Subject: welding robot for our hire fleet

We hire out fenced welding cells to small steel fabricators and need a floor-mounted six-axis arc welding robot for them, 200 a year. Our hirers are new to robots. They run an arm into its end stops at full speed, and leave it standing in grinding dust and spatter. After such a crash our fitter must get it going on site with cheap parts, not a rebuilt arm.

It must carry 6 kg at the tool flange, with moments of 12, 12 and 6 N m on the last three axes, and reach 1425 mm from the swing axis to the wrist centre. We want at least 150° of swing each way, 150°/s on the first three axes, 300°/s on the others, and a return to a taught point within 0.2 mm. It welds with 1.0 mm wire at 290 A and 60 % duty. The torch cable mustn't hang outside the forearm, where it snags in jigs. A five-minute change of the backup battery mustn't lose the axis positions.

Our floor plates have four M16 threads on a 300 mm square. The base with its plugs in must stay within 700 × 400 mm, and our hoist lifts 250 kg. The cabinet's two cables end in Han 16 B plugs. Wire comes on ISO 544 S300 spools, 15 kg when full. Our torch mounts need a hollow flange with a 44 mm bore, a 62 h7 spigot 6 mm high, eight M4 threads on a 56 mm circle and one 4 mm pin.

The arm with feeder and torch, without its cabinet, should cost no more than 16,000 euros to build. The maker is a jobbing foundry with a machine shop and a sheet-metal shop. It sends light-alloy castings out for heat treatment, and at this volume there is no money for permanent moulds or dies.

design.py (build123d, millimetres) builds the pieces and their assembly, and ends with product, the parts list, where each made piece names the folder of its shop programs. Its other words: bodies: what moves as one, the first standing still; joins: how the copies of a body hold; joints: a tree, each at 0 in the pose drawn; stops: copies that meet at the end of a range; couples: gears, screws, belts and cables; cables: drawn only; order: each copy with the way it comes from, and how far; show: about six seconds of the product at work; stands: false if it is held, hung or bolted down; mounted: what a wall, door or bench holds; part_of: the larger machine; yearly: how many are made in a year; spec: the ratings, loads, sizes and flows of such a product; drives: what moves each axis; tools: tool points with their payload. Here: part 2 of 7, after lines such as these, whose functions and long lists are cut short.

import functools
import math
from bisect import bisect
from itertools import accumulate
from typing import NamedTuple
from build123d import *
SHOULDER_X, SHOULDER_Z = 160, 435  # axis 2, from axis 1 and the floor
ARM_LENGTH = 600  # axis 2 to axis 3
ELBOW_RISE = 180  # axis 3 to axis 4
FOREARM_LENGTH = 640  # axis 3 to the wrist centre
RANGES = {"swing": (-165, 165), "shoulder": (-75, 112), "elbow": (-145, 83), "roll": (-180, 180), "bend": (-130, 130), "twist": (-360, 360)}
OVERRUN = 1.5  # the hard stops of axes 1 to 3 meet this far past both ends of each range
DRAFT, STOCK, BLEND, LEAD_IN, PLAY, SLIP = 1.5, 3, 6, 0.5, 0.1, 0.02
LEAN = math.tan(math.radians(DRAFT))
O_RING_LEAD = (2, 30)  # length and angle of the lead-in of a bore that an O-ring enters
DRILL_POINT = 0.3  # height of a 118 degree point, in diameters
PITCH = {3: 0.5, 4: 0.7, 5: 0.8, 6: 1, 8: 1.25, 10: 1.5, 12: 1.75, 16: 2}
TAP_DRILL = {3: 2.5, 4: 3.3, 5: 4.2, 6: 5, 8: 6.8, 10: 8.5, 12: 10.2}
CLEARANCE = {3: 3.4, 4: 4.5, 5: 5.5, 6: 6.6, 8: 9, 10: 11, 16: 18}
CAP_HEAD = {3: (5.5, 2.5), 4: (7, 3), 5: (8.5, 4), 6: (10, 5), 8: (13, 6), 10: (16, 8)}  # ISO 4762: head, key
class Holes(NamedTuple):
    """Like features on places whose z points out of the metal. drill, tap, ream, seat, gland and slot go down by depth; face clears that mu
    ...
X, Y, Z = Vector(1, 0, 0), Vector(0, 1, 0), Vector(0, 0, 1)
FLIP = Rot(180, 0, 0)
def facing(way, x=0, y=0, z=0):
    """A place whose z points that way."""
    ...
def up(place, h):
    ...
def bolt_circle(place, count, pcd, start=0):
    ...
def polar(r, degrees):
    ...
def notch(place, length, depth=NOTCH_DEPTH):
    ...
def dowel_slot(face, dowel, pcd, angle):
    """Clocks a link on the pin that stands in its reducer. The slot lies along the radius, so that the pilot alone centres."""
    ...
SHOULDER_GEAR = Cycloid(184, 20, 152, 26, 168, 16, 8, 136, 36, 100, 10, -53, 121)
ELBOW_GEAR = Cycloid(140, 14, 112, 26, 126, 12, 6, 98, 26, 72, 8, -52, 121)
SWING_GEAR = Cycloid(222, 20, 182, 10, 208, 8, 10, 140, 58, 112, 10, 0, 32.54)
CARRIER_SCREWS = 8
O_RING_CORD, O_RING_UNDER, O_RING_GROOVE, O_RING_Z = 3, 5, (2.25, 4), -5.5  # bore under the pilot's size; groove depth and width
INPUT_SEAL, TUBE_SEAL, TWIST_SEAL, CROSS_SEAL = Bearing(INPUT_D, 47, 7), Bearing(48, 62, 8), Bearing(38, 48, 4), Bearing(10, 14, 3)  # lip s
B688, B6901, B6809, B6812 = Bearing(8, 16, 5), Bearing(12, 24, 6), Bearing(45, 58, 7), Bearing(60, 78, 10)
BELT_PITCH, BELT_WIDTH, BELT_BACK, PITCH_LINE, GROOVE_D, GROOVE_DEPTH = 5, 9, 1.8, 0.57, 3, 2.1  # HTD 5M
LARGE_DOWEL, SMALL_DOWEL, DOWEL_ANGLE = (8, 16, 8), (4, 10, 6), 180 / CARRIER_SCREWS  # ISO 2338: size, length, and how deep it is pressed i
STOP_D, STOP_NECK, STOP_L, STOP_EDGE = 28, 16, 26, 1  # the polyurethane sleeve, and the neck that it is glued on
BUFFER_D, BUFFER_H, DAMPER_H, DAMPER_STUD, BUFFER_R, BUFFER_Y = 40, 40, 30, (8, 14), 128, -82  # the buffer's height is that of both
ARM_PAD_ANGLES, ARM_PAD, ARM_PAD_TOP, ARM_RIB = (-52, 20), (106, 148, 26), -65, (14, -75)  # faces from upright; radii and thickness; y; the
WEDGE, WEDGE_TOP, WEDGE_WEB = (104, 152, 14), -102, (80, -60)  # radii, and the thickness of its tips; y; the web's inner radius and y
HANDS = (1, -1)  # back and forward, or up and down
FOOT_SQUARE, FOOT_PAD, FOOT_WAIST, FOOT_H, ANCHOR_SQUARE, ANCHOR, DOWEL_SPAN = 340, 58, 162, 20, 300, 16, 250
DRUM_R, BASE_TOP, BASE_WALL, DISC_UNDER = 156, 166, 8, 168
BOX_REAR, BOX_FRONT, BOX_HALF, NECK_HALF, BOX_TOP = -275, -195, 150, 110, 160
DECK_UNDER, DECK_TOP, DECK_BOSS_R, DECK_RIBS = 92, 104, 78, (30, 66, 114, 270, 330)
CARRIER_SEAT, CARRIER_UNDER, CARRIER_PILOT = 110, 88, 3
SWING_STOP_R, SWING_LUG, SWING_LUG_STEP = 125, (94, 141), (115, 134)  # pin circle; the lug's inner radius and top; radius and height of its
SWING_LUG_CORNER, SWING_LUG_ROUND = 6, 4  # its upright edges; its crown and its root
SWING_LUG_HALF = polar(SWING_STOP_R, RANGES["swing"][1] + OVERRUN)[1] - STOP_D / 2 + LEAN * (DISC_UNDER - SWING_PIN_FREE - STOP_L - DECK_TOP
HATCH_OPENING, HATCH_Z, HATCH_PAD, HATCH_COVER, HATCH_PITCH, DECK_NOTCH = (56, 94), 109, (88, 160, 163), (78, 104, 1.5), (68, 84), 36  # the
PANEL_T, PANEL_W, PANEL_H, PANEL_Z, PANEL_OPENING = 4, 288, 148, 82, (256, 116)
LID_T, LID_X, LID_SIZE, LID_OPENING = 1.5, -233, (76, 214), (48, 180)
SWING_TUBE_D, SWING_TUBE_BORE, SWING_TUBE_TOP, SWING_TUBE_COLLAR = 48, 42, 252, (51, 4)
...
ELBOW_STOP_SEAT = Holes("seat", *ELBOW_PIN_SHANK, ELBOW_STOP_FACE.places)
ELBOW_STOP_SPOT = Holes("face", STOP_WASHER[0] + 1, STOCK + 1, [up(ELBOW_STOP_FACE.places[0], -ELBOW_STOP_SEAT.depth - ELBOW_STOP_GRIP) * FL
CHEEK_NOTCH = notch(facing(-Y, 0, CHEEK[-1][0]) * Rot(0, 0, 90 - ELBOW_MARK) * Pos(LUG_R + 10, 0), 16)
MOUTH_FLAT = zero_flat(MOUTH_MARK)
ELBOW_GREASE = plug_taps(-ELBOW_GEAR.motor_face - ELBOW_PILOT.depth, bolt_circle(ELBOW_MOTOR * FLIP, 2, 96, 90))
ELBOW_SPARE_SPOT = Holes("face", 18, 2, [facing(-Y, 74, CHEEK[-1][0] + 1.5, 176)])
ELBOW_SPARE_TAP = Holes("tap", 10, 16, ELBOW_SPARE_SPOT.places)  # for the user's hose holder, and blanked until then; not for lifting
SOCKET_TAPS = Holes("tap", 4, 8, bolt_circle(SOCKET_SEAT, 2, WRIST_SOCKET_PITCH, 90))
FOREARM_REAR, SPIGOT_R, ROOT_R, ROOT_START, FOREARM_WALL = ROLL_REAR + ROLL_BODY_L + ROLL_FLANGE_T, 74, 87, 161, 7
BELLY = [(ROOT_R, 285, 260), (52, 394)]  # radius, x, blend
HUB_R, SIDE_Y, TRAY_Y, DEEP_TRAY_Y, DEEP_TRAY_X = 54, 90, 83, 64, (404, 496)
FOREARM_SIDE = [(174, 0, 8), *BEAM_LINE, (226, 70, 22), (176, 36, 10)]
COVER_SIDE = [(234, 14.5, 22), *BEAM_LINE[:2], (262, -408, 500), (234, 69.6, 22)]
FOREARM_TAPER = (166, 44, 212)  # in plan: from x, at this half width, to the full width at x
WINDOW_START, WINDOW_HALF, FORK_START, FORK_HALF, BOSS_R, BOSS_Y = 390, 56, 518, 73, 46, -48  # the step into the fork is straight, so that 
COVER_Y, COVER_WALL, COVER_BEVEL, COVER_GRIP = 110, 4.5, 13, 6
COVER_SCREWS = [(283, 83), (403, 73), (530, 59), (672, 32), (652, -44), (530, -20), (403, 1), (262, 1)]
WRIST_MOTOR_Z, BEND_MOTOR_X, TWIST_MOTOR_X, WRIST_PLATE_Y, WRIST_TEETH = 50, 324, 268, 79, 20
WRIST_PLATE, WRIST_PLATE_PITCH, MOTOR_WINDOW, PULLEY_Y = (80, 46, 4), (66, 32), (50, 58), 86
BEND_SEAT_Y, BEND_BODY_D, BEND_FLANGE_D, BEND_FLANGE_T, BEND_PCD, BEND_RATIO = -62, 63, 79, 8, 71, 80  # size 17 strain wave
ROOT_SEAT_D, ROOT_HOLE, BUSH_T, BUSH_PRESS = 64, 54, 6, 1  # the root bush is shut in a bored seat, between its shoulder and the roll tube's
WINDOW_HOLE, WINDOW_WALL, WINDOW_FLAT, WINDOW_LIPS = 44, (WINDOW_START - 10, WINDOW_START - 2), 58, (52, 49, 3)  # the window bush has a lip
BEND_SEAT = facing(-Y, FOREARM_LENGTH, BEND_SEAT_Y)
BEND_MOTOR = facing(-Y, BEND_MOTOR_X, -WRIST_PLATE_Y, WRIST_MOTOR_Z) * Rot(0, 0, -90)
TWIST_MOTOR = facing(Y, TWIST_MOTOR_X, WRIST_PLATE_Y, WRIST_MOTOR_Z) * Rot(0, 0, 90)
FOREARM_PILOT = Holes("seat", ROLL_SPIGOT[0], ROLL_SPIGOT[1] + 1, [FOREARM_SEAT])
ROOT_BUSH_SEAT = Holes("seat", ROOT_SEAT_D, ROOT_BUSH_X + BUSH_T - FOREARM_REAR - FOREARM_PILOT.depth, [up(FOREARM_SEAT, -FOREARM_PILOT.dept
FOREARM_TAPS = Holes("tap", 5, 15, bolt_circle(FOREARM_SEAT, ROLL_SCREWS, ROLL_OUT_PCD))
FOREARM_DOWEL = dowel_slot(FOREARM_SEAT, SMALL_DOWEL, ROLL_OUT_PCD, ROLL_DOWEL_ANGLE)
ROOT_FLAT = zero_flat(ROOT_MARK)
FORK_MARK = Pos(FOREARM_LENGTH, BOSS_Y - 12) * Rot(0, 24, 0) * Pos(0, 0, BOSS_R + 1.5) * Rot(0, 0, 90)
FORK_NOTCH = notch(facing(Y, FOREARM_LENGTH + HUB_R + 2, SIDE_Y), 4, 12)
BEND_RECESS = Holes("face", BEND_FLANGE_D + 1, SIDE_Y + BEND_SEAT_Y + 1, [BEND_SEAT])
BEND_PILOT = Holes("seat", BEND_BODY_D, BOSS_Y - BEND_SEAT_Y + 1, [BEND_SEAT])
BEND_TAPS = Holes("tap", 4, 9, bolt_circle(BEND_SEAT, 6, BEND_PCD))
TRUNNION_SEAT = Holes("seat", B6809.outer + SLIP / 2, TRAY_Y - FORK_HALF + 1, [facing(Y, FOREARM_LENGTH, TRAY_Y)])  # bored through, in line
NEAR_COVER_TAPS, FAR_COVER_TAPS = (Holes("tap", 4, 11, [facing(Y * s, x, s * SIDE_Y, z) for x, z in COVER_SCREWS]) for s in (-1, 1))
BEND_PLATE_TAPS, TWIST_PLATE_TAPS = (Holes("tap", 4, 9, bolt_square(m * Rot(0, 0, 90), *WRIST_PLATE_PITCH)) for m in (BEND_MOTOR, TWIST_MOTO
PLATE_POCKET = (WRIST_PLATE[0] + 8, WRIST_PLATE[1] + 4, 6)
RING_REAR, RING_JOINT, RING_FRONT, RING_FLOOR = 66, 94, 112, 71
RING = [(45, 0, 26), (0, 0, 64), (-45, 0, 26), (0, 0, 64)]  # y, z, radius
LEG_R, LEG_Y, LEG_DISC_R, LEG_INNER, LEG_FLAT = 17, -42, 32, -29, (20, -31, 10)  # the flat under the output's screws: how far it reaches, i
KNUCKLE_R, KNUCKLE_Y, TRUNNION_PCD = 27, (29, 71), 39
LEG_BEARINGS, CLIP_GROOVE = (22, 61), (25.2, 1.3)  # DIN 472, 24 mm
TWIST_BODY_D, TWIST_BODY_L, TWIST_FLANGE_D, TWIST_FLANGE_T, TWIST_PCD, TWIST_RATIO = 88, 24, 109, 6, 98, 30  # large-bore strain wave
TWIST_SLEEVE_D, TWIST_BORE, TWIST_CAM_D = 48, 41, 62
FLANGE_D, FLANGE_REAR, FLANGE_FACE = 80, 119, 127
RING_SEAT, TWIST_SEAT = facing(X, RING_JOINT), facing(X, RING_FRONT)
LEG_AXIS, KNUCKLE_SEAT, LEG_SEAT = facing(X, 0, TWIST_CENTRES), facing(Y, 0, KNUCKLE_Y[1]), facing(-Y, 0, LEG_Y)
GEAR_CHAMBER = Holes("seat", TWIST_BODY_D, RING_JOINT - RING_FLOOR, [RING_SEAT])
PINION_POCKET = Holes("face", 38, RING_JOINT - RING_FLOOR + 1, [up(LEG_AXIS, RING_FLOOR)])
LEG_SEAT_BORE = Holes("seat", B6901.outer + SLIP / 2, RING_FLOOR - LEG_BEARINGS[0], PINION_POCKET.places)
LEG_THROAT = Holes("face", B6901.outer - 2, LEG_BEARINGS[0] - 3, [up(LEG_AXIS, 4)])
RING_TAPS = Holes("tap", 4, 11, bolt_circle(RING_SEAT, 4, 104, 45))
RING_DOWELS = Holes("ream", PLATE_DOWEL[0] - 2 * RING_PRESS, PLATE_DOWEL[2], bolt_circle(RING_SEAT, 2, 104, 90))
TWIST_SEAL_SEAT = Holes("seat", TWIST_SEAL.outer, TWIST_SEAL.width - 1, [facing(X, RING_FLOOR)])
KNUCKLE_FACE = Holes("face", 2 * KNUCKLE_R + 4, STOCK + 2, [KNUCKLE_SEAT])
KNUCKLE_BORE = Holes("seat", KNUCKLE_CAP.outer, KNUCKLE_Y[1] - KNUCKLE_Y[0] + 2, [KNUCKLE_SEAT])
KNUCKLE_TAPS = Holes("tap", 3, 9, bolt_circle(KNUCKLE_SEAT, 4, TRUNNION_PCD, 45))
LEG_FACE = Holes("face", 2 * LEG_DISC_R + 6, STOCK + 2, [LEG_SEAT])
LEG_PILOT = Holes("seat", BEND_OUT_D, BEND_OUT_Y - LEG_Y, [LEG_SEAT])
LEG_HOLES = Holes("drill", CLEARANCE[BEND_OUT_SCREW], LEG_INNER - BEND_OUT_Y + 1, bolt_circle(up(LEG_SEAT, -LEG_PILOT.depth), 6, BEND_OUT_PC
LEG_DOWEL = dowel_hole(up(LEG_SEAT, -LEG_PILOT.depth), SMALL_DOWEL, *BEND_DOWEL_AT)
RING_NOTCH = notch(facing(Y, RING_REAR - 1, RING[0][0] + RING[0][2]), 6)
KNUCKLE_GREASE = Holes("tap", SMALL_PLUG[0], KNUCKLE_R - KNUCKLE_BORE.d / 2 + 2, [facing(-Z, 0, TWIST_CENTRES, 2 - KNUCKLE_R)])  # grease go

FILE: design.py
RING_GREASE = Holes("tap", SMALL_PLUG[0], RING[1][2] - TWIST_BODY_D / 2 + 2, [facing(-Z, RING_FLOOR + 6, 0, 2 - RING[1][2])])
WRIST_GREASE_SPOTS = Holes("face", SMALL_PLUG_WASHER[0] + 2, STOCK, KNUCKLE_GREASE.places + RING_GREASE.places)

# Collision sensor and torch, along the flange axis
MOUNT_END, SENSOR_END, TORCH_END, NUT_END = 160, 226, 318, 346
NECK_D, NECK_BEND_AT, NECK_BEND_R, NECK_ANGLE, NECK_TAIL, NOZZLE_L = 18, 372, 100, 35, 16, 62
INSULATOR, INSULATOR_COLLAR, SWIVEL_D, SWIVEL_REAR = (38, FLANGE_FACE - 3), (60, 10), 30, FLANGE_FACE + 3  # the sleeve's bore and rear end but for the collar
TORCH_SPIGOT, TORCH_KEY, TORCH_LOCK_Z, SENSOR_FLUTES = (30, 15), (5, 2.5), SENSOR_END - 4.5, 16  # the key's width and height
TORCH_CABLE_D = 24


# ================================================================ Sketches and features
def outline(*corners):
    """A polygon of (u, v) or (u, v, radius) corners."""
    points, edges, ends = [Vector(c[0], c[1]) for c in corners], [], []
    for k, corner in enumerate(corners):
        here, r = points[k], corner[2] if len(corner) > 2 else 0
        back, on = (points[k - 1] - here).normalized(), (points[(k + 1) % len(points)] - here).normalized()
        half = math.radians(back.get_angle(on)) / 2
        ends.append((here + back * (r / math.tan(half)), here + (back + on).normalized() * (r / math.sin(half) - r), here + on * (r / math.tan(half))) if r else (here, None, here))
    for (start, middle, end), following in zip(ends, ends[1:] + ends[:1]):
        edges += [Edge.make_three_point_arc(start, middle, end)] if middle else []
        edges += [Edge.make_line(end, following[0])] if (following[0] - end).length > 1e-6 else []
    face = Face(Wire(edges))
    return face if face.normal_at().Z > 0 else -face


def wrapped(circles, inset=0.0):
    """The outline of a band drawn anticlockwise round (u, v, radius) circles; a negative radius is hollow."""
    circles, normals, edges = [(Vector(u, v), r - inset) for u, v, r in circles], [], []
    for (a, ra), (b, rb) in zip(circles, circles[1:] + circles[:1]):
        normals.append(math.degrees(math.atan2((b - a).Y, (b - a).X) - math.acos((ra - rb) / (b - a).length)))
    for k, (centre, r) in enumerate(circles):
        sweep = (normals[k] - normals[k - 1]) % 360 - (360 if r < 0 else 0)
        arc = [centre + Vector(*polar(r, normals[k - 1] + sweep * share)) for share in (0, 0.5, 1)]
        following, reach = circles[(k + 1) % len(circles)]
        edges += [Edge.make_three_point_arc(*arc), Edge.make_line(arc[2], following + Vector(*polar(reach, normals[k])))]
    return Face(Wire(edges))


def panel(u0, u1, v0, v1, r=0):
    return outline((u0, v0, r), (u1, v0, r), (u1, v1, r), (u0, v1, r))


def stadium(d, length):
    return wrapped([(-length / 2, 0, d / 2), (length / 2, 0, d / 2)])


def disc(d):
    return Face(Wire.make_circle(d / 2))


def turn(*profile, on=Location(), mode=Mode.ADD):
    """Revolves (radius, height) corners about the z of a place."""
    axis = Plane(on)
    revolve(on * Rot(90, 0, 0) * outline(*profile), Axis(axis.origin, axis.z_dir), mode=mode)


def ring(d, bore, z0, z1, on=Location(), mode=Mode.ADD, edge=0.0):
    """A cylinder or tube along the z of a place, its outer edges chamfered by edge."""
    r = d / 2
    rim = [(r - edge, z0), (r, z0 + edge), (r, z1 - edge), (r - edge, z1)] if edge else [(r, z0), (r, z1)]
    turn((bore / 2, z0), *rim, (bore / 2, z1), on=on, mode=mode)


def prism(face, h0, h1, on=Location(), mode=Mode.ADD):
    extrude(up(on, h0) * face, h1 - h0, dir=Plane(on).z_dir, mode=mode)


def drafted(face, h, on=Location(), edge=0.0, draft=DRAFT):
    """A solid that rises from its face by h, or sinks, and narrows by the draft; its far edge is rounded."""
    with BuildPart() as block:
        extrude(face if h > 0 else -face, abs(h), taper=draft)
        if edge:
            fillet(block.faces().sort_by(Axis.Z)[-1 if h > 0 else 0].outer_wire().edges(), edge)
    return on * block.part


def ridge(u0, u1, reach, on):
    """A slab from u0 to u1 on the parting line v = 0, thinner by the draft toward both sides: the stock on a face that stands along the pull."""
    lean = reach * math.tan(math.radians(1.2))
    return Solid.extrude(up(on, -reach) * outline((u0, 0), (u0 + lean, -reach), (u1 - lean, -reach), (u1, 0), (u1 - lean, reach), (u0 + lean, reach)), Plane(on).z_dir * 2 * reach)


def drill_size(holes):
    """The drill and its depth at full diameter."""
    if holes.kind == "tap":
        return holes.d - holes.pitch if holes.pitch else TAP_DRILL[holes.d], holes.depth + 2.5 * (holes.pitch or PITCH[holes.d])
    return (round(holes.d - 0.2, 1), holes.depth + 1) if holes.kind == "ream" else (holes.d, holes.depth)


def blend():
    """Rounds the inside corner where the last feature meets the casting."""
    fillet(edges(Select.NEW), BLEND)


def machine(*sets):
    """Cuts drilled, tapped and reamed holes, seats with a lead-in, spot faces and slots."""
    for holes in sets:
        r, depth, (drill, drilled), (lead, angle) = holes.d / 2, holes.depth, drill_size(holes), O_RING_LEAD
        point = [(drill / 2, -drilled), (0, -drilled - DRILL_POINT * drill)]
        profile = {"face": [(0, depth), (r, depth), (r, 0), (0, 0)],
                   "seat": [(0, 0.01), (r + LEAD_IN + 0.01, 0.01), (r, -LEAD_IN), (r, -depth), (0, -depth)],
                   "gland": [(0, 0.01), (r + (lead + 0.01) * math.tan(math.radians(angle)), 0.01), (r, -lead), (r, -depth), (0, -depth)],
                   "drill": [(0, 0.01), (r, 0.01), *point]}.get(holes.kind) or [(0, 0.01), (r, 0.01), (r, -depth), (drill / 2, -depth), *point]
        if holes.kind == "slot":
            cutter = Solid.extrude(Pos(0, 0, -depth) * stadium(holes.d, holes.length), Z * (depth + 0.5))
        else:
            cutter = Solid.revolve(Rot(90, 0, 0) * outline(*profile), 360, Axis.Z)
        add([place * cutter for place in holes.places], mode=Mode.SUBTRACT)


def spur_outline(module, teeth, backlash):
    """Involute teeth of 20 degrees, one of them on +x."""
    pitch = module * teeth / 2
    base, tip, root = pitch * math.cos(math.radians(20)), pitch + module, pitch - 1.25 * module
    involute = lambda r: math.sqrt(max((r / base) ** 2 - 1, 0)) - math.acos(min(base / r, 1))
    half = lambda r: math.degrees((math.pi * module / 2 - backlash) / (2 * pitch) + involute(pitch) - involute(r))
    foot, step, edges = max(base, root + 0.3 * module), 360 / teeth, []
    toe = half(foot) + math.degrees(0.12 * module / root)
    for k in range(teeth):
        at = lambda r, a: Vector(*polar(r, k * step + a))
        flank = lambda s: [at(r, s * half(r)) for r in (foot, (foot + tip) / 2, tip)]
        edges += [Edge.make_line(at(root, -toe), flank(-1)[0]), Edge.make_three_point_arc(*flank(-1)), Edge.make_three_point_arc(flank(-1)[2], at(tip, 0), flank(1)[2]),
                  Edge.make_three_point_arc(*flank(1)[::-1]), Edge.make_line(flank(1)[0], at(root, toe)), Edge.make_three_point_arc(at(root, toe), at(root, step / 2), at(root, step - toe))]
    return Face(Wire(edges))


def pulley_r(teeth):
    return teeth * BELT_PITCH / (2 * math.pi) - PITCH_LINE


def belt_grooves(teeth, z0, z1):
    """Round-bottomed HTD grooves; their flanks are parallel"""
    centre = pulley_r(teeth) - GROOVE_DEPTH + GROOVE_D / 2
    with BuildSketch(Plane.XY.offset(z0)) as grooves:
        with PolarLocations(centre + 1, teeth):
            SlotCenterToCenter(2, GROOVE_D)
    extrude(grooves.sketch, z1 - z0, mode=Mode.SUBTRACT)


def station(x, y0, y1, z0, z1, n, mid, slope):
    """One section of a sculpted link: y0 to y1 wide at height mid, z0 to z1 high, as full as n, leaning in from mid by the draft."""
    y, half, edges = (y0 + y1) / 2, (y1 - y0) / 2, []
    for high in (z1 - mid, z0 - mid):
        lean = min(slope * abs(high), 0.6 * half)
        turns = [k * math.pi / 400 for k in range(401)]
        rise = [abs(math.sin(t)) ** (2 / n) if 0 < k < 400 else 0 for k, t in enumerate(turns)]
        fine = [Vector(x, y + (half - lean * r) * math.copysign(abs(math.cos(t)) ** (2 / n), math.cos(t)), mid + high * r) for t, r in zip(turns, rise)]
        run = [0, *accumulate((b - a).length for a, b in zip(fine, fine[1:]))]
        spots = [(bisect(run, s := run[-1] * k / 12) - 1, s) for k in range(1, 12)]
        points = [fine[0], *(fine[i] + (fine[i + 1] - fine[i]) * ((s - run[i]) / (run[i + 1] - run[i])) for i, s in spots), fine[-1]]
        ways = [Vector(0, -lean, way * high).normalized() * (run[-1] / 12) for way in (1, -1)]
        edges.append(Edge.make_spline(points, ways, parameters=list(range(13)), scale=False))
    return Wire(edges)


def barrel_end(row, depth):
    """Rows that close an end as a round hub of that radius."""
    x, y0, y1, z0, z1, n, mid = row
    y, rows = (y0 + y1) / 2, []
    for f in (0.12, 0.2, 0.3, 0.4, 0.5, 0.6, 0.7, 0.8, 0.87, 0.93, 0.97, 0.99, 1):
        thin = 1 - (1 - f) ** 4 * 1.3
        rows.append((x + depth * (1 - math.sqrt(1 - f * f)), y + (y0 - y) * f, y + (y1 - y) * f, mid + (z0 - mid) * thin, mid + (z1 - mid) * thin, n, mid))
    return rows


def evened(rows):
    """Rows at even steps, on curves that pass through the given ones and never overshoot them."""
    steps = [math.hypot(b[0] - a[0], max(abs(v - u) for u, v in zip(a[1:5], b[1:5]))) for a, b in zip(rows, rows[1:])]
    rates = [[(v - u) / h for u, v in zip(a, b)] for a, b, h in zip(rows, rows[1:], steps)]
    slopes = [rates[0], *([2 * p * q / (p + q) if p * q > 0 else 0 for p, q in zip(a, b)] for a, b in zip(rates, rates[1:])), rates[-1]]
    out, count = [], min(max(round(sum(steps) / 15), 12), 40)
    for i in range(count):
        s, k = i * sum(steps) / (count - 1), 0
        while k < len(steps) - 1 and s > steps[k]:
            s, k = s - steps[k], k + 1
        t, h = s / steps[k], steps[k]
        out.append([(1 + 2 * t) * (1 - t) ** 2 * a + t * (1 - t) ** 2 * h * p + t * t * (3 - 2 * t) * b + t * t * (t - 1) * h * q for a, b, p, q in zip(rows[k], rows[k + 1], slopes[k], slopes[k + 1])])
    return out


def sculpted(rows, on, hubs=None):
    """A smooth solid along the x of a plane through rows; hubs are the radii that close its two ends."""
    rows = evened(barrel_end(rows[0], hubs[0]) + rows[1:-1] + barrel_end(rows[-1], -hubs[1])[::-1] if hubs else rows)
    near = [(rows[max(k - 1, 0)], rows[min(k + 1, len(rows) - 1)]) for k in range(len(rows))]
    steep = [min(math.hypot(1, max(abs(b[1] - a[1]), abs(b[2] - a[2])) / (b[0] - a[0])), 4) for a, b in near]
    return Solid.make_loft([on * station(*row, math.tan(math.radians(DRAFT)) * s) for row, s in zip(rows, steep)])


SIDE = facing(-Y)  # sketches in x and z; heights toward the viewer
END = facing(X)  # sketches in y and z
UPRIGHT = Plane((0, 0, 0), x_dir=Z, z_dir=Y)


# ================================================================ Castings: each as poured, its cored room, and the machined piece
@functools.cache
def base_casting():
    half, pad, rear = FOOT_SQUARE / 2, FOOT_SQUARE / 2 - FOOT_PAD, BOX_REAR - 6
    quarter = [(FOOT_WAIST, pad - 12, 12), (half, pad, 8), (half, half, 14), (pad, half, 8), (pad - 12, FOOT_WAIST, 12)]
    feet = [(*tuple(Vector(u, v).rotate(Axis.Z, 90 * k))[:2], r) for k in range(4) for u, v, r in quarter]
    side = [(rear, BOX_HALF, 4), (BOX_FRONT, BOX_HALF, 12), (BOX_FRONT, NECK_HALF, 10), (-70, NECK_HALF, 10)]
    box = outline(*[(x, -y, r + 6) for x, y, r in side], *[(x, y, r + 6) for x, y, r in side[::-1]])
    top, parting = BASE_TOP + STOCK, Pos(0, 0, FOOT_H)
    with BuildPart() as base:
        add(drafted(outline(*feet), -FOOT_H - STOCK, parting))
        add([drafted(box, -FOOT_H - STOCK, parting), drafted(box, BOX_TOP - 1 - FOOT_H, parting, edge=5)])
        add(drafted(panel(-LID_SIZE[0] / 2 - 2, LID_SIZE[0] / 2 - 4, -LID_SIZE[1] / 2 - 2, LID_SIZE[1] / 2 - 1, 8), STOCK + 2, up(BASE_HATCH, -2)))  # pad for the battery lid
        turn((0, FOOT_H - 2), (DRUM_R + 5, FOOT_H - 2), (DRUM_R + 5, FOOT_H - 0.5), (DRUM_R, FOOT_H + 1.5, 4), (DRUM_R - LEAN * (top - FOOT_H), top), (0, top))
        blend()
        wide, face, high = HATCH_PAD
        add(drafted(panel(-wide / 2 - LEAN * high, wide / 2 + LEAN * high, face - 30, face, 6), high - FOOT_H, parting, edge=1.5))  # pad for the hatch
        # the tub in which the reducer turns, with the lug of the hard stop
        tub_r, boss_top = DRUM_R - BASE_WALL - 4, CARRIER_SEAT + CARRIER_PILOT + STOCK
        turn((0, boss_top), (DECK_BOSS_R, boss_top), (DECK_BOSS_R + 0.5, DECK_TOP, 4), (tub_r - 2, DECK_TOP, 5), (tub_r, top + 1), (0, top + 1), mode=Mode.SUBTRACT)
        (inner, lug_top), (step_r, step) = SWING_LUG, SWING_LUG_STEP
        add(drafted(panel(-tub_r - SWING_LUG_CORNER - 2, -inner, -SWING_LUG_HALF, SWING_LUG_HALF, SWING_LUG_CORNER), lug_top - DECK_TOP + 2, Pos(0, 0, DECK_TOP - 2), edge=SWING_LUG_ROUND))
        fillet(base.edges(Select.NEW), SWING_LUG_ROUND)
        turn((0, step), (step_r, step, SWING_LUG_ROUND), (step_r + LEAN * (top - step), top), (0, top), mode=Mode.SUBTRACT)
    return base.part


@functools.cache
def base_room():
    """: the room under the ribbed deck, the hatch of the stop pin, the connector box and its two openings."""
    wall, inner_r = BASE_WALL, DRUM_R - BASE_WALL
    side = [(BOX_REAR + 14, BOX_HALF - wall - 3), (BOX_FRONT - wall - 3, BOX_HALF - wall - 3), (BOX_FRONT - wall - 3, NECK_HALF - wall - 3), (-90, NECK_HALF - wall - 3)]
    with BuildPart() as room:
        prism(outline(*[(x, -y, 6) for x, y in side], *[(x, y, 6) for x, y in side[::-1]]), wall + 1, BOX_TOP - wall - 4)
        fillet(room.edges().filter_by(Plane.XY), 4)
        ring(2 * inner_r + 10, 0, DECK_UNDER, BASE_TOP, mode=Mode.SUBTRACT)
        boss_under = CARRIER_UNDER - STOCK
        turn((0, -STOCK - 4), (inner_r, -STOCK - 4), (inner_r - 2, DECK_UNDER, 6), (DECK_BOSS_R - 7, DECK_UNDER, 3), (DECK_BOSS_R - 9, boss_under), (SWING_TUBE_D / 2 - STOCK, boss_under), (SWING_TUBE_D / 2 - STOCK, CARRIER_SEAT + 10), (0, CARRIER_SEAT + 10))
        rib = outline((DECK_BOSS_R - 4, DECK_UNDER + 2), (DECK_BOSS_R - 4, DECK_UNDER - 6), (inner_r + 2, DECK_UNDER - 44), (inner_r + 2, DECK_UNDER + 2))
        for angle in DECK_RIBS:
            prism(rib, -3.5, 3.5, Rot(0, 0, angle) * SIDE, Mode.SUBTRACT)
        prism(centred(*HATCH_OPENING, 8), SWING_STOP_R + 8 - HATCH_PAD[1], 6, PIN_HATCH)
        prism(wrapped([(0, SWING_STOP_R, DECK_NOTCH / 2), (0, SWING_STOP_R + 12, DECK_NOTCH / 2)]), DECK_UNDER - 8, DECK_TOP + 8)
        w, h = PANEL_OPENING
        prism(panel(-w / 2, w / 2, -h / 2, h / 2, 10), -20, 10, BASE_REAR)
        w, h = LID_OPENING
        prism(panel(-w / 2, w / 2, -h / 2, h / 2, 6), -20, STOCK + 4, BASE_HATCH)
    return room.part


def make_base():
    with BuildPart() as base:
        add(base_casting())
        add(base_room(), mode=Mode.SUBTRACT)
        split(bisect_by=Plane.XY)
        split(bisect_by=Plane.XY.offset(BASE_TOP), keep=Keep.BOTTOM)
        split(bisect_by=Plane(BASE_REAR), keep=Keep.BOTTOM)
        prism(panel(-LID_SIZE[0] / 2 - 9, LID_SIZE[0] / 2 + 2, -LID_SIZE[1] / 2 - 6, LID_SIZE[1] / 2 + 6), 0, STOCK + 1, BASE_HATCH, Mode.SUBTRACT)
        machine(ANCHOR_HOLES, BASE_DOWELS, DECK_UNDERSIDE, DECK_FACE, DECK_PILOT, DECK_BORE, DECK_HOLES, DECK_DRAINS, EARTH_TAP, PANEL_TAPS, LID_TAPS)
        machine(LIFTING_TAPS, DECK_DOWEL, DECK_DRAIN, BASE_NOTCH, TRUNK_POST_TAP, HATCH_TAPS)
        depth, width = O_RING_GROOVE
        ring(DECK_RING_D + width, DECK_RING_D - width, CARRIER_SEAT - depth, CARRIER_SEAT, mode=Mode.SUBTRACT)
    return base.part


def wedge_outline(inner, outer, tip, inset=0):
    """Between the seats of the shoulder's two crash dampers."""
    face = BUFFER_H + LEAN * BUFFER_Y + inset
    side = [(inner, face), (outer, face), (outer, face + tip)]
    corners = [(frame * Pos(r, hand * v)).position for frame, hand in zip(BUFFER_FRAMES, HANDS) for r, v in side[::hand]]
    return outline(*((corner.X, corner.Z, 4) for corner in corners))


@functools.cache
def turret_casting():
    mx, my = SWING_MOTOR_XY
    corner = MOTOR_PAD / 2 - 24
    housing = wrapped([(0, 0, HOUSING_R), (mx - corner, my + corner, 22), (mx - corner - 3, 0, 22), (mx - corner, my - corner, 24)])
    axis = facing(-Y, SHOULDER_X, 0, SHOULDER_Z)
    with BuildPart() as turret:
        turn((0, DISC_UNDER - 8), (DISC_R, DISC_UNDER - 8), (DISC_R, DISC_RIM, 7), (DISC_R - 18, DISC_RIM + 2, 30), DISC_CONE, (0, DISC_CONE[1] + 4))
        prism(housing, DISC_UNDER - 8, HOUSING_TOP + 8)
        blend()
        add(ridge(DISC_UNDER - 5.8, HOUSING_TOP + 4.5, DISC_R + 20, Location(Plane((0, 0, 0), x_dir=Z, z_dir=-X))), mode=Mode.INTERSECT)
        add(sculpted(COLUMN, UPRIGHT))
        near = -BARREL_NEAR + STOCK
        turn((0, -BARREL_FAR), (BARREL_R - LEAN * BARREL_FAR, -BARREL_FAR, 6), (BARREL_R, 0), (BARREL_R - LEAN * near, near), (0, near), on=axis)
        blend()
        # bosses for the junction box and the spool bracket, and the wedge between the shoulder's buffers
        reach = SIDE_BOSS_Y + STOCK
        for x in SIDE_BOSS_X:
            turn((0, -reach), (SIDE_BOSS_R, -reach), (SIDE_BOSS_R + LEAN * reach, 0), (SIDE_BOSS_R, reach), (0, reach), on=facing(-Y, x, 0, SIDE_BOSS_Z))
        (inner, outer, tip), (web, web_top) = WEDGE, WEDGE_WEB
        add([drafted(wedge_outline(inner, outer, tip), -WEDGE_TOP, SIDE, edge=2), drafted(wedge_outline(web, inner + 10, tip, 1), -web_top, SIDE)])
    return turret.part

@functools.cache
def turret_rooms():
    """: the gear chamber, the reducer and motor bores of the shoulder, and the hollow of the column."""
    with BuildPart() as chamber:
        pilot_r, seat_r = SWING_GEAR.pilot / 2 - STOCK, B6812.outer / 2 - 4
        top, shoulder = DISC_UNDER + SWING_PILOT.depth - STOCK, SWING_BEARING_Z + B6812.width + 2
        turn((0, DISC_UNDER - 10), (pilot_r, DISC_UNDER - 10), (pilot_r, top), (CHAMBER_R, top), (CHAMBER_R, CHAMBER_TOP, 4), (seat_r, CHAMBER_TOP), (seat_r, shoulder), (TUBE_SEAL.outer / 2 - STOCK, shoulder), (TUBE_SEAL.outer / 2 - STOCK, HOUSING_TOP + 9), (0, HOUSING_TOP + 9))
        (r0, z0), (r1, z1) = DISC_HOLLOW
        with BuildPart(mode=Mode.PRIVATE) as hollow:
            turn((r0, DISC_UNDER - 9), (r1, DISC_UNDER - 9), (r1, z1, 3), (r0, z0, 4))
            out, side = SWING_STOP_BOSS
            prism(panel(r0 - side, SWING_STOP_R + out, -side, side, out), DISC_UNDER - STOCK - 1, z0 + 1, mode=Mode.SUBTRACT)
            ring(PINION_ROOM_D + 16, 0, PINION_ROOM_FLOOR - 7, z0 + 1, Pos(*SWING_MOTOR_XY), Mode.SUBTRACT)
        add(hollow.part)
        ring(2 * r0 + 4, 0, DISC_UNDER - 10, DISC_UNDER - STOCK - 3)
        turn((0, PINION_ROOM_FLOOR), (PINION_ROOM_D / 2, PINION_ROOM_FLOOR, 5), (PINION_ROOM_D / 2, MOTOR_WELL_FLOOR, 4), (MOTOR_WELL_D / 2, MOTOR_WELL_FLOOR, 8), (MOTOR_WELL_D / 2, HOUSING_TOP + 9), (0, HOUSING_TOP + 9), on=Pos(*SWING_MOTOR_XY))
    with BuildPart() as barrel:
        pilot_r, floor, face = SHOULDER_GEAR.pilot / 2 - STOCK, -SHOULDER_PILOT.depth + STOCK, SHOULDER_GEAR.motor_face - STOCK
        out = BARREL_NEAR - BARREL_FAR - 4
        turn((0, STOCK + 4), (pilot_r, STOCK + 4), (pilot_r, floor, 3), (20, floor), (20, face), (MOTOR_RECESS_R, face, 3), (MOTOR_RECESS_R + 1, out), (0, out), on=SHOULDER_SEAT)
    with BuildPart() as column:
        x0, x1, y0, y1, z0, z1 = COLUMN_ROOM
        prism(panel(x0, x1, y0, y1, 16), z0, z1)
        fillet(column.edges().filter_by(Plane.XY), 10)
        prism(panel(*COLUMN_WINDOW, 12), x1 - 20, DISC_R + 80, END)
    return chamber.part, barrel.part, column.part


def make_turret():
    with BuildPart() as turret:
        add(turret_casting())
        add(list(turret_rooms()), mode=Mode.SUBTRACT)
        split(bisect_by=Plane.XY.offset(DISC_UNDER))
        prism(housing_face(), HOUSING_TOP, HOUSING_TOP + 5, mode=Mode.SUBTRACT)
        machine(SWING_PILOT, SWING_CASE_TAPS, SWING_BEARING_SEAT, SWING_STOP_SEAT, SWING_STOP_HOLE, DISC_NOTCH, SWING_MOTOR_PILOT, SWING_MOTOR_TAPS, TUBE_SEAL_SEAT, SWING_GREASE, SHOULDER_GREASE_SPOT, SHOULDER_GREASE)
        machine(SHOULDER_FACE, SHOULDER_PILOT, SHOULDER_CASE_TAPS, DAMPER_TAPS, BARREL_NOTCH, BOX_PADS, BOX_TAPS)
        machine(SHOULDER_MOTOR_FACE, SHOULDER_MOTOR_PILOT, SHOULDER_SEAL_SEAT, SHOULDER_MOTOR_TAPS, SHOULDER_DRAIN, SPOOL_PADS, SPOOL_TAPS)
    return turret.part


def housing_face():
    """What is faced on top of the gear housing, for the motor and the tube's seal."""
    return panel(-DISC_R - 20, TUBE_SEAL.outer / 2 + 5, -HOUSING_R - 20, HOUSING_R + 20)


LOWER_HUB = facing(Y, 0, BARREL_NEAR - SHOULDER_GEAR.nose + LOWER_HUB_PILOT)
UPPER_HUB = facing(Y, 0, LUG_NEAR - ELBOW_GEAR.nose + UPPER_HUB_PILOT, ARM_LENGTH)
HUBS = [(LOWER_HUB, SHOULDER_GEAR, LOWER_HUB_PILOT, LOWER_HUB_GRIP), (UPPER_HUB, ELBOW_GEAR, UPPER_HUB_PILOT, UPPER_HUB_GRIP)]
HUB_FACES = [Holes("face", gear.carrier + 24, STOCK + 1, [hub]) for hub, gear, _, _ in HUBS]
HUB_PILOTS = [Holes("seat", gear.carrier, pilot, [hub]) for hub, gear, pilot, _ in HUBS]
HUB_HOLES = [Holes("drill", CLEARANCE[gear.carrier_screw], grip + STOCK + 1, bolt_circle(up(hub, -pilot), CARRIER_SCREWS, gear.carrier_pcd)) for hub, gear, pilot, grip in HUBS]
CLIP_FACE = Holes("face", 20, STOCK + 1, [facing(-Y, *CLIP_AT)])
CLIP_TAP = Holes("tap", 5, 10, CLIP_FACE.places)
HUB_DOWELS = [dowel_slot(up(hub, -pilot), LARGE_DOWEL, gear.carrier_pcd, DOWEL_ANGLE) for hub, gear, pilot, _ in HUBS]
ARM_CLAMP_FACE, ARM_SPARE_FACE = (Holes("face", 14, STOCK + 2, [facing(-Y, *at)]) for at in (ARM_CLAMP_AT, ARM_SPARE_AT))
ARM_CLAMP_HOLE, ARM_SPARE_TAP = Holes("drill", CLEARANCE[5], ARM_CLAMP_GRIP + 1, ARM_CLAMP_FACE.places), Holes("tap", 5, 10, ARM_SPARE_FACE.places)
GLAND_FACE = Holes("face", GLAND_PITCH + 24, STOCK + 1, [facing(Y, *GLAND_AT)])
GLAND_HOLE, GLAND_TAPS = Holes("seat", 32, 14, GLAND_FACE.places), Holes("tap", 5, 9, bolt_circle(GLAND_FACE.places[0], 2, GLAND_PITCH, 90))
PAD_NOTCH = notch(Rot(0, SHOULDER_MARK - 90, 0) * facing(Y, BUFFER_R, ARM_PAD_TOP), 44, 3)
HUB_NOTCH = notch(UPPER_HUB * Rot(0, 0, ELBOW_MARK - 90) * Pos(ELBOW_GEAR.carrier / 2 + 8, 0), 6)
HUB_SPOTS = [Holes("face", CAP_HEAD[gear.carrier_screw][0] + 4 if grip > 18 else 16, STOCK + 1, [up(p, -grip) * FLIP for p in holes.places]) for (_, gear, _, grip), holes in zip(HUBS, HUB_HOLES)]


@functools.cache
def arm_casting():
    parting, (inner, outer, thick), (rib, rib_top) = up(SIDE, -ARM_MID), ARM_PAD, ARM_RIB
    pads = [Rot(0, 0, 90 - angle) for angle in ARM_PAD_ANGLES]
    with BuildPart() as arm:
        add(sculpted(ARM_ROWS, Plane((0, ARM_MID, 0), x_dir=Z, z_dir=Y), (LOWER_HUB_R, UPPER_HUB_R)))
        for hub, gear, _, _ in HUBS:
            turn((0, -30), (gear.carrier / 2 + 9, -30), (gear.carrier / 2 + 8, STOCK), (0, STOCK), on=hub)
        # on the inner side, the two pads that meet the shoulder's buffers and the rib between them
        face = LEAN * (BUFFER_Y - LEAN * BUFFER_H - ARM_MID)
        for frame, hand in zip(pads, HANDS):
            pad = frame * panel(inner, outer, *sorted((hand * face, -hand * thick)), 5)
            add([drafted(pad, ARM_MID - ARM_PAD_TOP, parting, edge=2), drafted(pad, 6, parting, edge=4)])
        add(drafted(wrapped([(*tuple((frame * Pos(BUFFER_R, -hand * thick / 2)).position)[:2], rib / 2) for frame, hand in zip(pads, HANDS)]), ARM_MID - rib_top, parting, edge=2))
        (x, y, z), r, ear = GLAND_AT, GLAND_FLANGE[0] / 2 + 3, GLAND_PITCH / 2
        add(drafted(wrapped([(x, z + ear, 9), (x, z, r), (x, z - ear, 9), (x, z, r)]), ARM_MID - y - STOCK, parting))  # pad for the welding lines' gland
        # the noses that meet the elbow's stop pin
        face = STOP_D / 2 - LEAN * (ELBOW_STOP_Y - STOP_L - ARM_MID)
        for end, hand in zip(RANGES["elbow"], HANDS):
            pin = Pos(0, ARM_LENGTH) * Rot(0, 0, hand * OVERRUN - end) * Pos(*ELBOW_STOP_AT) * Rot(0, 0, math.degrees(math.atan2(*ELBOW_STOP_AT[::-1])) + hand * NOSE_RAMP)
            nose = pin * outline(*((u, hand * (face + v), *r) for u, v, *r in NOSE))
            add([drafted(nose, -NOSE_H, parting), drafted(nose, 6, parting)])
    return arm.part


@functools.cache
def arm_room():
    """The keyhole recesses of both hubs, and between them the harness way"""
    rows = [(z, x0 + ARM_WALL + 1, x1 - ARM_WALL - 2, y0 + ARM_WALL, y1 - ARM_WALL, n, mid) for z, x0, x1, y0, y1, n, mid in ARM_ROWS[2:-2]]
    with BuildPart() as room:
        add(sculpted(rows, Plane((0, ARM_MID, 0), x_dir=Z, z_dir=Y)))
        for mouth, (hub, _, pilot, grip) in zip((LOWER_RECESS, UPPER_RECESS), HUBS):
            floor = -hub.position.Y + pilot + grip + 2
            add(drafted(wrapped(mouth, -2), floor - 198, up(SIDE, 198), edge=4))
        ring(16, 0, -6, 2, CLIP_FACE.places[0], Mode.SUBTRACT)
        ring(16, 0, -ARM_CLAMP_GRIP, -2, ARM_CLAMP_FACE.places[0], Mode.SUBTRACT)
    return room.part


def make_lower_arm():
    with BuildPart() as arm:
        add(arm_casting())
        add(arm_room(), mode=Mode.SUBTRACT)
        machine(*HUB_FACES, *HUB_PILOTS, *HUB_HOLES, *HUB_SPOTS, *HUB_DOWELS, PAD_NOTCH, HUB_NOTCH, GLAND_FACE, GLAND_HOLE, GLAND_TAPS)
        machine(CLIP_FACE, CLIP_TAP, ARM_CLAMP_FACE, ARM_CLAMP_HOLE, ARM_SPARE_FACE, ARM_SPARE_TAP)
    return arm.part


def cheek_section(y, front, top, bottom, inset=0):
    return up(SIDE, -y) * outline((-30, CHEEK_SILL + 6 + inset + y * -0.02 - 2), (front - 8 - inset, bottom + inset, 14 - inset), (front - inset, top - inset, 14 - inset), (-30, top + 2 - inset))


@functools.cache
def elbow_casting():
    roll_axis = facing(X, 0, 0, ELBOW_RISE)
    with BuildPart() as cheek:
        loft([cheek_section(*row) for row in CHEEK], ruled=True)
        fillet(cheek.faces().sort_by(Axis.Y)[0].edges().filter_by_position(Axis.X, -20, 200), 6)
    with BuildPart() as elbow:
        turn((0, ELBOW_BARREL[0][1]), *ELBOW_BARREL, (0, ELBOW_BARREL[-1][1]), on=roll_axis)
        add(cheek.part)
        blend()
        prism(wrapped(MOTOR_BAY), -8, ELBOW_FRONT + 8, END)
        x0, x1, half, top = TOP_PAD
        pad = panel(x0, x1, top - 30, top, 5)
        add([drafted(pad, half, SIDE, edge=3), drafted(pad, -half, SIDE, edge=3)])
        blend()
        add(ridge(-5.5, ELBOW_FRONT + 5.5, 300, Location()), mode=Mode.INTERSECT)
        near = STOCK - LUG_NEAR
        turn((0, -LUG_FAR), (LUG_R + 2 - LEAN * LUG_FAR, -LUG_FAR, 5), (LUG_R + 2, 0), (LUG_R + 2 - LEAN * near, near), (0, near), on=SIDE)
        add([drafted(wrapped(GUSSET), -GUSSET_NEAR, SIDE, edge=6), drafted(wrapped(GUSSET), 2 - LUG_FAR, SIDE, edge=5)])
        add([drafted(panel(*GUSSET_WEB), -GUSSET_NEAR - 2, SIDE), drafted(panel(*GUSSET_WEB), 4 - LUG_FAR, SIDE)])
        add(drafted(outline(*LUG_WEB), -LUG_WEB_NEAR, SIDE))
        add(drafted(wrapped([(*ELBOW_STOP_AT, ELBOW_STOP_BOSS), (ELBOW_STOP_AT[0] - 16, CHEEK_SILL, 18)]), STOCK - ELBOW_STOP_Y, SIDE, edge=2))  # boss of the stop pin
    return elbow.part


@functools.cache
def elbow_rooms():
    """: the room round axis 4 with its bulkhead, motor bay and screw bosses, the bores of axis 3, and the hollow of the stop pin's boss."""
    roll_axis, wall = facing(X, 0, 0, ELBOW_RISE), ELBOW_WALL
    with BuildPart() as room:
        (r0, x0), (r1, x1, blend), (r2, x2) = ELBOW_BARREL
        turn((0, x0 - 2), (r0 - wall + 1, x0 - 2), (r1 - wall, x1, blend), (r2 - wall - 1, x2 + 2), (0, x2 + 2), on=roll_axis)
        prism(wrapped(MOTOR_BAY, wall), x0 - 2, ELBOW_FRONT - wall, END)
        prism(outline((CHEEK[-1][0] + wall, CHEEK_SILL + wall + 1, 7), (20, CHEEK_SILL + wall + 1), (20, CHEEK[1][2] - wall), (CHEEK[-1][0] + wall, CHEEK[-1][2] - wall, 7)), x0 - 2, BULKHEAD[0] + 2, END)
        prism(panel(-200, 200, 0, 300), BULKHEAD[0] - 2, BULKHEAD[1] - STOCK, END, Mode.SUBTRACT)
        ring(BULKHEAD_BOSS, 0, BULKHEAD[0], BULKHEAD[1] + BULKHEAD_SPIGOT + STOCK, roll_axis, Mode.SUBTRACT)
        ring(BULKHEAD_BORE - 2 * STOCK, 0, BULKHEAD[0] - 6, BULKHEAD[1] + 10, roll_axis)
        ring(SLEEVE_HOLE + 2, 0, wall, wall + SLEEVE_ROOM, SLEEVE_PORT.places[0] * FLIP, edge=1.5)
        y, z = ROLL_MOTOR_AT
        prism(panel(y - 35, y + 34, z - 48, z + 34, 8), BULKHEAD[0] - 6, BULKHEAD[1] + 6, END)
        for (y, z), d, length in [*((p, 14, 15) for p in REAR_SCREWS), *((p, 20, 29) for p in BRACKET_SCREWS)]:
            prism(wrapped([(y, z, d / 2), (y, z - 18, d / 2 + 2)]) if d > 14 else Pos(y, z) * disc(d), x0 - 4, length, END, Mode.SUBTRACT)
        for y, z in ROLL_PLATE_POSTS:
            ring(12, 0, ROLL_MOTOR_X - STOCK, BULKHEAD[0], facing(X, 0, y, z), Mode.SUBTRACT)
            prism(wrapped([(y, z, 6.5), (y, z + math.copysign(17, z - ROLL_MOTOR_AT[1]), 8)]), ROLL_MOTOR_X + 2, BULKHEAD[0] + 1, END, Mode.SUBTRACT)
    with BuildPart() as lug:
        pilot_r, floor, face = ELBOW_GEAR.pilot / 2 - STOCK, -ELBOW_PILOT.depth + STOCK, ELBOW_GEAR.motor_face - STOCK
        out = LUG_NEAR - LUG_FAR - 4
        turn((0, STOCK + 4), (pilot_r, STOCK + 4), (pilot_r, floor, 3), (20, floor), (20, face), (LUG_RECESS_R, face, 3), (LUG_RECESS_R + 1, out), (0, out), on=ELBOW_SEAT)
    with BuildPart() as boss:
        floor, way, pocket = ELBOW_STOP_SPOT.places[0], ELBOW_STOP_WAY / 2, ELBOW_STOP_POCKET / 2
        tip, out = -STOCK - 4 - ELBOW_STOP_GRIP - ELBOW_STOP_SEAT.depth, LUG_FAR + 4 - floor.position.Y
        turn((0, tip), (way, tip), (way, STOCK), (pocket, STOCK, 2), (pocket + 1, out), (0, out), on=floor)
    return room.part, lug.part, boss.part


def make_elbow_housing():
    with BuildPart() as elbow:
        add(elbow_casting())
        add(list(elbow_rooms()), mode=Mode.SUBTRACT)
        split(bisect_by=Plane.YZ.offset(ELBOW_FRONT), keep=Keep.BOTTOM)
        prism(panel(-200, 200, REAR_SILL, 300), -8, 0, END, Mode.SUBTRACT)
        machine(ELBOW_FACE, ELBOW_PILOT, ELBOW_CASE_TAPS, SLEEVE_PORT, FITTING_TAPS, ELBOW_STOP_FACE, ELBOW_STOP_SEAT, ELBOW_SPARE_SPOT, ELBOW_SPARE_TAP, CHEEK_NOTCH, MOUTH_FLAT)
        machine(ELBOW_MOTOR_FACE, ELBOW_MOTOR_PILOT, ELBOW_SEAL_SEAT, ELBOW_MOTOR_TAPS, ELBOW_GREASE, ELBOW_STOP_SPOT)
        ring(BULKHEAD_BOSS + 2, ROLL_PILOT_D - SLIP, 0, BULKHEAD_SPIGOT + STOCK + 1, BULKHEAD_SEAT, Mode.SUBTRACT)
        machine(SPIGOT_FACE, SHAFT_WAY, ROLL_FIXED_HOLES, ROLL_FIXED_SPOTS, ROLL_POST_FACES, ROLL_POST_TAPS, SOCKET_TAPS, REAR_TAPS, BRACKET_TAPS)
    return elbow.part


def fork_gap(grow=0):
    """In plan: the window for the torch cable, which widens into the fork where the wrist swings."""
    half, wide, step = WINDOW_HALF + grow, FORK_HALF + grow, FORK_START - grow
    side = [(WINDOW_START - grow, half, half), (step - 14, half, 14), (step, wide, 8), (FOREARM_LENGTH + 80, wide, 0)]
    return outline(*[(x, -y, r) for x, y, r in side], *[(x, y, r) for x, y, r in side[::-1]])


@functools.cache
def forearm_casting():
    x0, narrow, x1 = FOREARM_TAPER
    wide, end, high = SIDE_Y + 5.5, FOREARM_LENGTH + HUB_R + 10, 100
    plan = outline((x0 - 4, -narrow), (x1, -wide, 8), (end, -wide), (end, wide), (x1, wide, 8), (x0 - 4, narrow))
    with BuildPart() as stock:
        add([drafted(plan, high), drafted(plan, -high)])
    with BuildPart() as forearm:
        prism(wrapped(FOREARM_SIDE), -wide - 1, wide + 1, SIDE)
        add(stock.part, mode=Mode.INTERSECT)
        turn((0, FOREARM_REAR - 6), (SPIGOT_R, FOREARM_REAR - 2), (SPIGOT_R, ROOT_START - 2), (ROOT_R, ROOT_START, 2), *BELLY, (0, BELLY[-1][1] + 2), on=END)
        for way in (1, -1):
            add(drafted(fork_gap(LEAN * high), -way * high, Pos(0, 0, way * high)), mode=Mode.SUBTRACT)
        turn((0, -BOSS_Y - 1), (BOSS_R, -BOSS_Y + 1.5, 3), (BOSS_R + 2, FORK_HALF + 5), (0, FORK_HALF + 5), on=facing(-Y, FOREARM_LENGTH))
        add(drafted(panel(-9, 9, -15, 15, 4), 4.5, up(FORK_MARK, -4.5), draft=27))  # pad for the zero plate
    return forearm.part


def tray_outline():
    """The belt tray under each cover, with the bosses of the cover's screws left standing."""
    with BuildSketch() as tray:
        add(wrapped(COVER_SIDE, 6))
        with Locations(*COVER_SCREWS):
            Circle(6, mode=Mode.SUBTRACT)
    return tray.sketch.face()


@functools.cache
def forearm_room():
    """: the room for the wrist motors, the belt trays and the cable way."""
    wall, inner = FOREARM_WALL, WRIST_PLATE_Y - FOREARM_WALL
    with BuildPart() as room:
        prism(wrapped([(238, 14, 16), (WINDOW_START + 4, 12, 12), (WINDOW_START + 4, 62, 12), (290, -216, 300), (238, 69, 16)]), -inner, inner, SIDE)
        (r0, x0, blend), (r1, x1) = BELLY
        turn((0, FOREARM_REAR + 16), (SPIGOT_R - wall - 8, FOREARM_REAR + 16, 5), (SPIGOT_R - wall - 4, ROOT_START + 4), (r0 - wall, ROOT_START + 20, 20), (r0 - wall, x0, blend), (r1 - wall + 1, x1 - wall), (0, x1 - wall), on=END)
        prism(panel(0, FOREARM_LENGTH, -inner, inner), -100, 100, mode=Mode.INTERSECT)
        prism(fork_gap(wall + 2), -100, 100, mode=Mode.SUBTRACT)
        ring(WINDOW_FLAT + 2 * wall, 0, WINDOW_WALL[0], WINDOW_START + 10, END, Mode.SUBTRACT)
        ring(WINDOW_FLAT, 0, WINDOW_WALL[1], WINDOW_START + 22, END)
        ring(ROOT_HOLE, 0, FOREARM_REAR - 10, ROOT_START, END)
        ring(WINDOW_HOLE, 0, ROOT_START, WINDOW_START + 22, END)
        for side, motor in ((-1, BEND_MOTOR_X), (1, TWIST_MOTOR_X)):
            levels = lambda a, b: sorted((-side * a, -side * b))
            prism(tray_outline(), *levels(TRAY_Y, SIDE_Y + 8), SIDE)
            prism((tray_outline() & panel(*DEEP_TRAY_X, -100, 100)).face(), *levels(DEEP_TRAY_Y, TRAY_Y + 1), SIDE)
            w, h = MOTOR_WINDOW
            prism(panel(motor - w / 2, motor + w / 2, WRIST_MOTOR_Z + 23 - h, WRIST_MOTOR_Z + 23, 5), *levels(inner - 12, TRAY_Y + 1), SIDE)
        ring(BEND_FLANGE_D - 2 * STOCK, 0, STOCK, TRAY_Y + BEND_SEAT_Y + 1, BEND_SEAT)
        ring(BEND_BODY_D - 2 * STOCK, 0, -BEND_PILOT.depth - 4, STOCK + 1, BEND_SEAT)
        ring(B6809.outer - 2 * STOCK, 0, FORK_HALF - TRAY_Y - 4, 1, TRUNNION_SEAT.places[0])
    return room.part

def make_forearm():
    with BuildPart() as forearm:
        add(forearm_casting())
        add(forearm_room(), mode=Mode.SUBTRACT)
        prism(panel(FOREARM_REAR, 800, -SIDE_Y, SIDE_Y), -120, 120, mode=Mode.INTERSECT)
        w, h, r = PLATE_POCKET
        for motor in (BEND_MOTOR, TWIST_MOTOR):
            prism(panel(-h / 2, h / 2, -w / 2, w / 2, r), 0, TRAY_Y - WRIST_PLATE_Y + 1, motor, Mode.SUBTRACT)
        machine(FOREARM_PILOT, FOREARM_TAPS, BEND_RECESS, BEND_PILOT, BEND_TAPS, NEAR_COVER_TAPS, BEND_PLATE_TAPS, TRUNNION_SEAT, FAR_COVER_TAPS, TWIST_PLATE_TAPS)
        machine(ROOT_BUSH_SEAT, FOREARM_DOWEL, ROOT_FLAT, FORK_NOTCH)
    return forearm.part


COVER_H = COVER_Y - SIDE_Y
COVER_SPOTS = Holes("face", 10, COVER_H, [Pos(x, z, COVER_GRIP) for x, z in COVER_SCREWS])
COVER_HOLES = Holes("drill", CLEARANCE[4], COVER_GRIP + 1, COVER_SPOTS.places)


@functools.cache
def cover_casting():
    """The near belt cover, lying on its joint face."""
    with BuildPart() as cover:
        add(drafted(wrapped(COVER_SIDE), COVER_H + STOCK, Pos(0, 0, -STOCK)))
        chamfer(cover.faces().sort_by(Axis.Z)[-1].edges(), COVER_BEVEL)
        fillet(cover.edges().filter_by(Plane.XY).filter_by_position(Axis.Z, 0, COVER_H + 1), 6)
    return cover.part


@functools.cache
def cover_room():
    """The room for the belt, between the bosses of the screws"""
    with BuildPart() as room:
        add(drafted(wrapped(COVER_SIDE, COVER_WALL + 0.5), COVER_H - 4 + STOCK, Pos(0, 0, -STOCK), draft=2))
        chamfer(room.faces().sort_by(Axis.Z)[-1].edges(), COVER_BEVEL - 2.5)
        for x, z in COVER_SCREWS:
            turn((0, -STOCK), (6.5, -STOCK), (7.5, COVER_H), (0, COVER_H), on=Pos(x, z), mode=Mode.SUBTRACT)
    return room.part


def make_near_cover():
    with BuildPart() as cover:
        add(cover_casting())
        add(cover_room(), mode=Mode.SUBTRACT)
        split(bisect_by=Plane.XY)
        machine(COVER_SPOTS, COVER_HOLES)
    return cover.part


def make_far_cover():
    with BuildPart() as cover:
        add(mirror(make_near_cover(), Plane.XZ, mode=Mode.PRIVATE))
    return cover.part


@functools.cache
def wrist_casting():
    with BuildPart() as leg:
        prism(wrapped([(0, 0, LEG_DISC_R), (RING_REAR - 12, 0, 22)]), 20, 60, SIDE)
        add(ridge(-LEG_INNER, -LEG_Y + STOCK + 1, 100, Location(Plane((0, 0, 0), x_dir=-Y, z_dir=-X))), mode=Mode.INTERSECT)
    with BuildPart() as wrist:
        prism(wrapped(RING), RING_REAR - 4, RING_JOINT + 8, END)
        add(ridge(RING_REAR - 1, RING_JOINT + STOCK + 1, 100, SIDE), mode=Mode.INTERSECT)
        add(leg.part)
        blend()
        turn((0, 0), (LEG_R, 0), (LEG_R, RING_REAR - 8, 8), (LEG_R + 4, RING_REAR + 2), (0, RING_REAR + 2), on=LEG_AXIS)
        y0, y1 = KNUCKLE_Y
        turn((0, y0 - 1), (KNUCKLE_R, y0 + 3, 10), (KNUCKLE_R, y1 + 2.5), (0, y1 + 4.5), on=facing(Y))
        blend()
    return wrist.part


@functools.cache
def wrist_room():
    """: the gear chamber and the way for the torch cable."""
    with BuildPart() as room:
        turn((0, RING_REAR - 5), (TWIST_BORE / 2 + 1, RING_REAR - 5), (TWIST_BORE / 2 + 1, RING_FLOOR + STOCK), (TWIST_BODY_D / 2 - STOCK, RING_FLOOR + STOCK, 3), (TWIST_BODY_D / 2 - STOCK, RING_JOINT + 8), (0, RING_JOINT + 8), on=END)
    return room.part


def make_wrist_housing():
    with BuildPart() as wrist:
        add(wrist_casting())
        add(wrist_room(), mode=Mode.SUBTRACT)
        split(bisect_by=Plane(RING_SEAT), keep=Keep.BOTTOM)
        machine(GEAR_CHAMBER, PINION_POCKET, LEG_SEAT_BORE, LEG_THROAT, TWIST_SEAL_SEAT, RING_TAPS, RING_DOWELS, KNUCKLE_FACE, KNUCKLE_BORE, KNUCKLE_TAPS, LEG_FACE, LEG_PILOT, LEG_HOLES)
        machine(LEG_DOWEL, RING_NOTCH, WRIST_GREASE_SPOTS, KNUCKLE_GREASE, RING_GREASE)
        reach, y, r = LEG_FLAT
        prism(panel(-LEG_DISC_R - 2 * r, reach + r, y, y + 3 * r, r), -LEG_DISC_R - 1, LEG_DISC_R + 1, mode=Mode.SUBTRACT)
        groove = LEG_BEARINGS[1] + B6901.width
        ring(CLIP_GROOVE[0], 0, groove, groove + CLIP_GROOVE[1], LEG_AXIS, Mode.SUBTRACT)
    return wrist.part


def make_swing_tube():
    """Pressed into the base."""
    r, bore, (collar, thick), top = SWING_TUBE_D / 2 + TUBE_PRESS / 2, SWING_TUBE_BORE / 2, SWING_TUBE_COLLAR, SWING_TUBE_TOP - CARRIER_UNDER
    fit, (seat, deep) = CARRIER_SEAT - CARRIER_UNDER, SWING_LINER_SEAT
    with BuildPart() as tube:
        turn((bore + 1, -thick), (collar / 2, -thick), (collar / 2, 0), (r, 0), (r, fit), (r - 0.09, fit + 1), (r - 0.09, top - 2), (r - 0.8, top),
             (seat / 2 + LEAD_IN, top), (seat / 2, top - LEAD_IN), (seat / 2, top - deep), (bore, top - deep - 1), (bore, 1 - thick))
    return tube.part
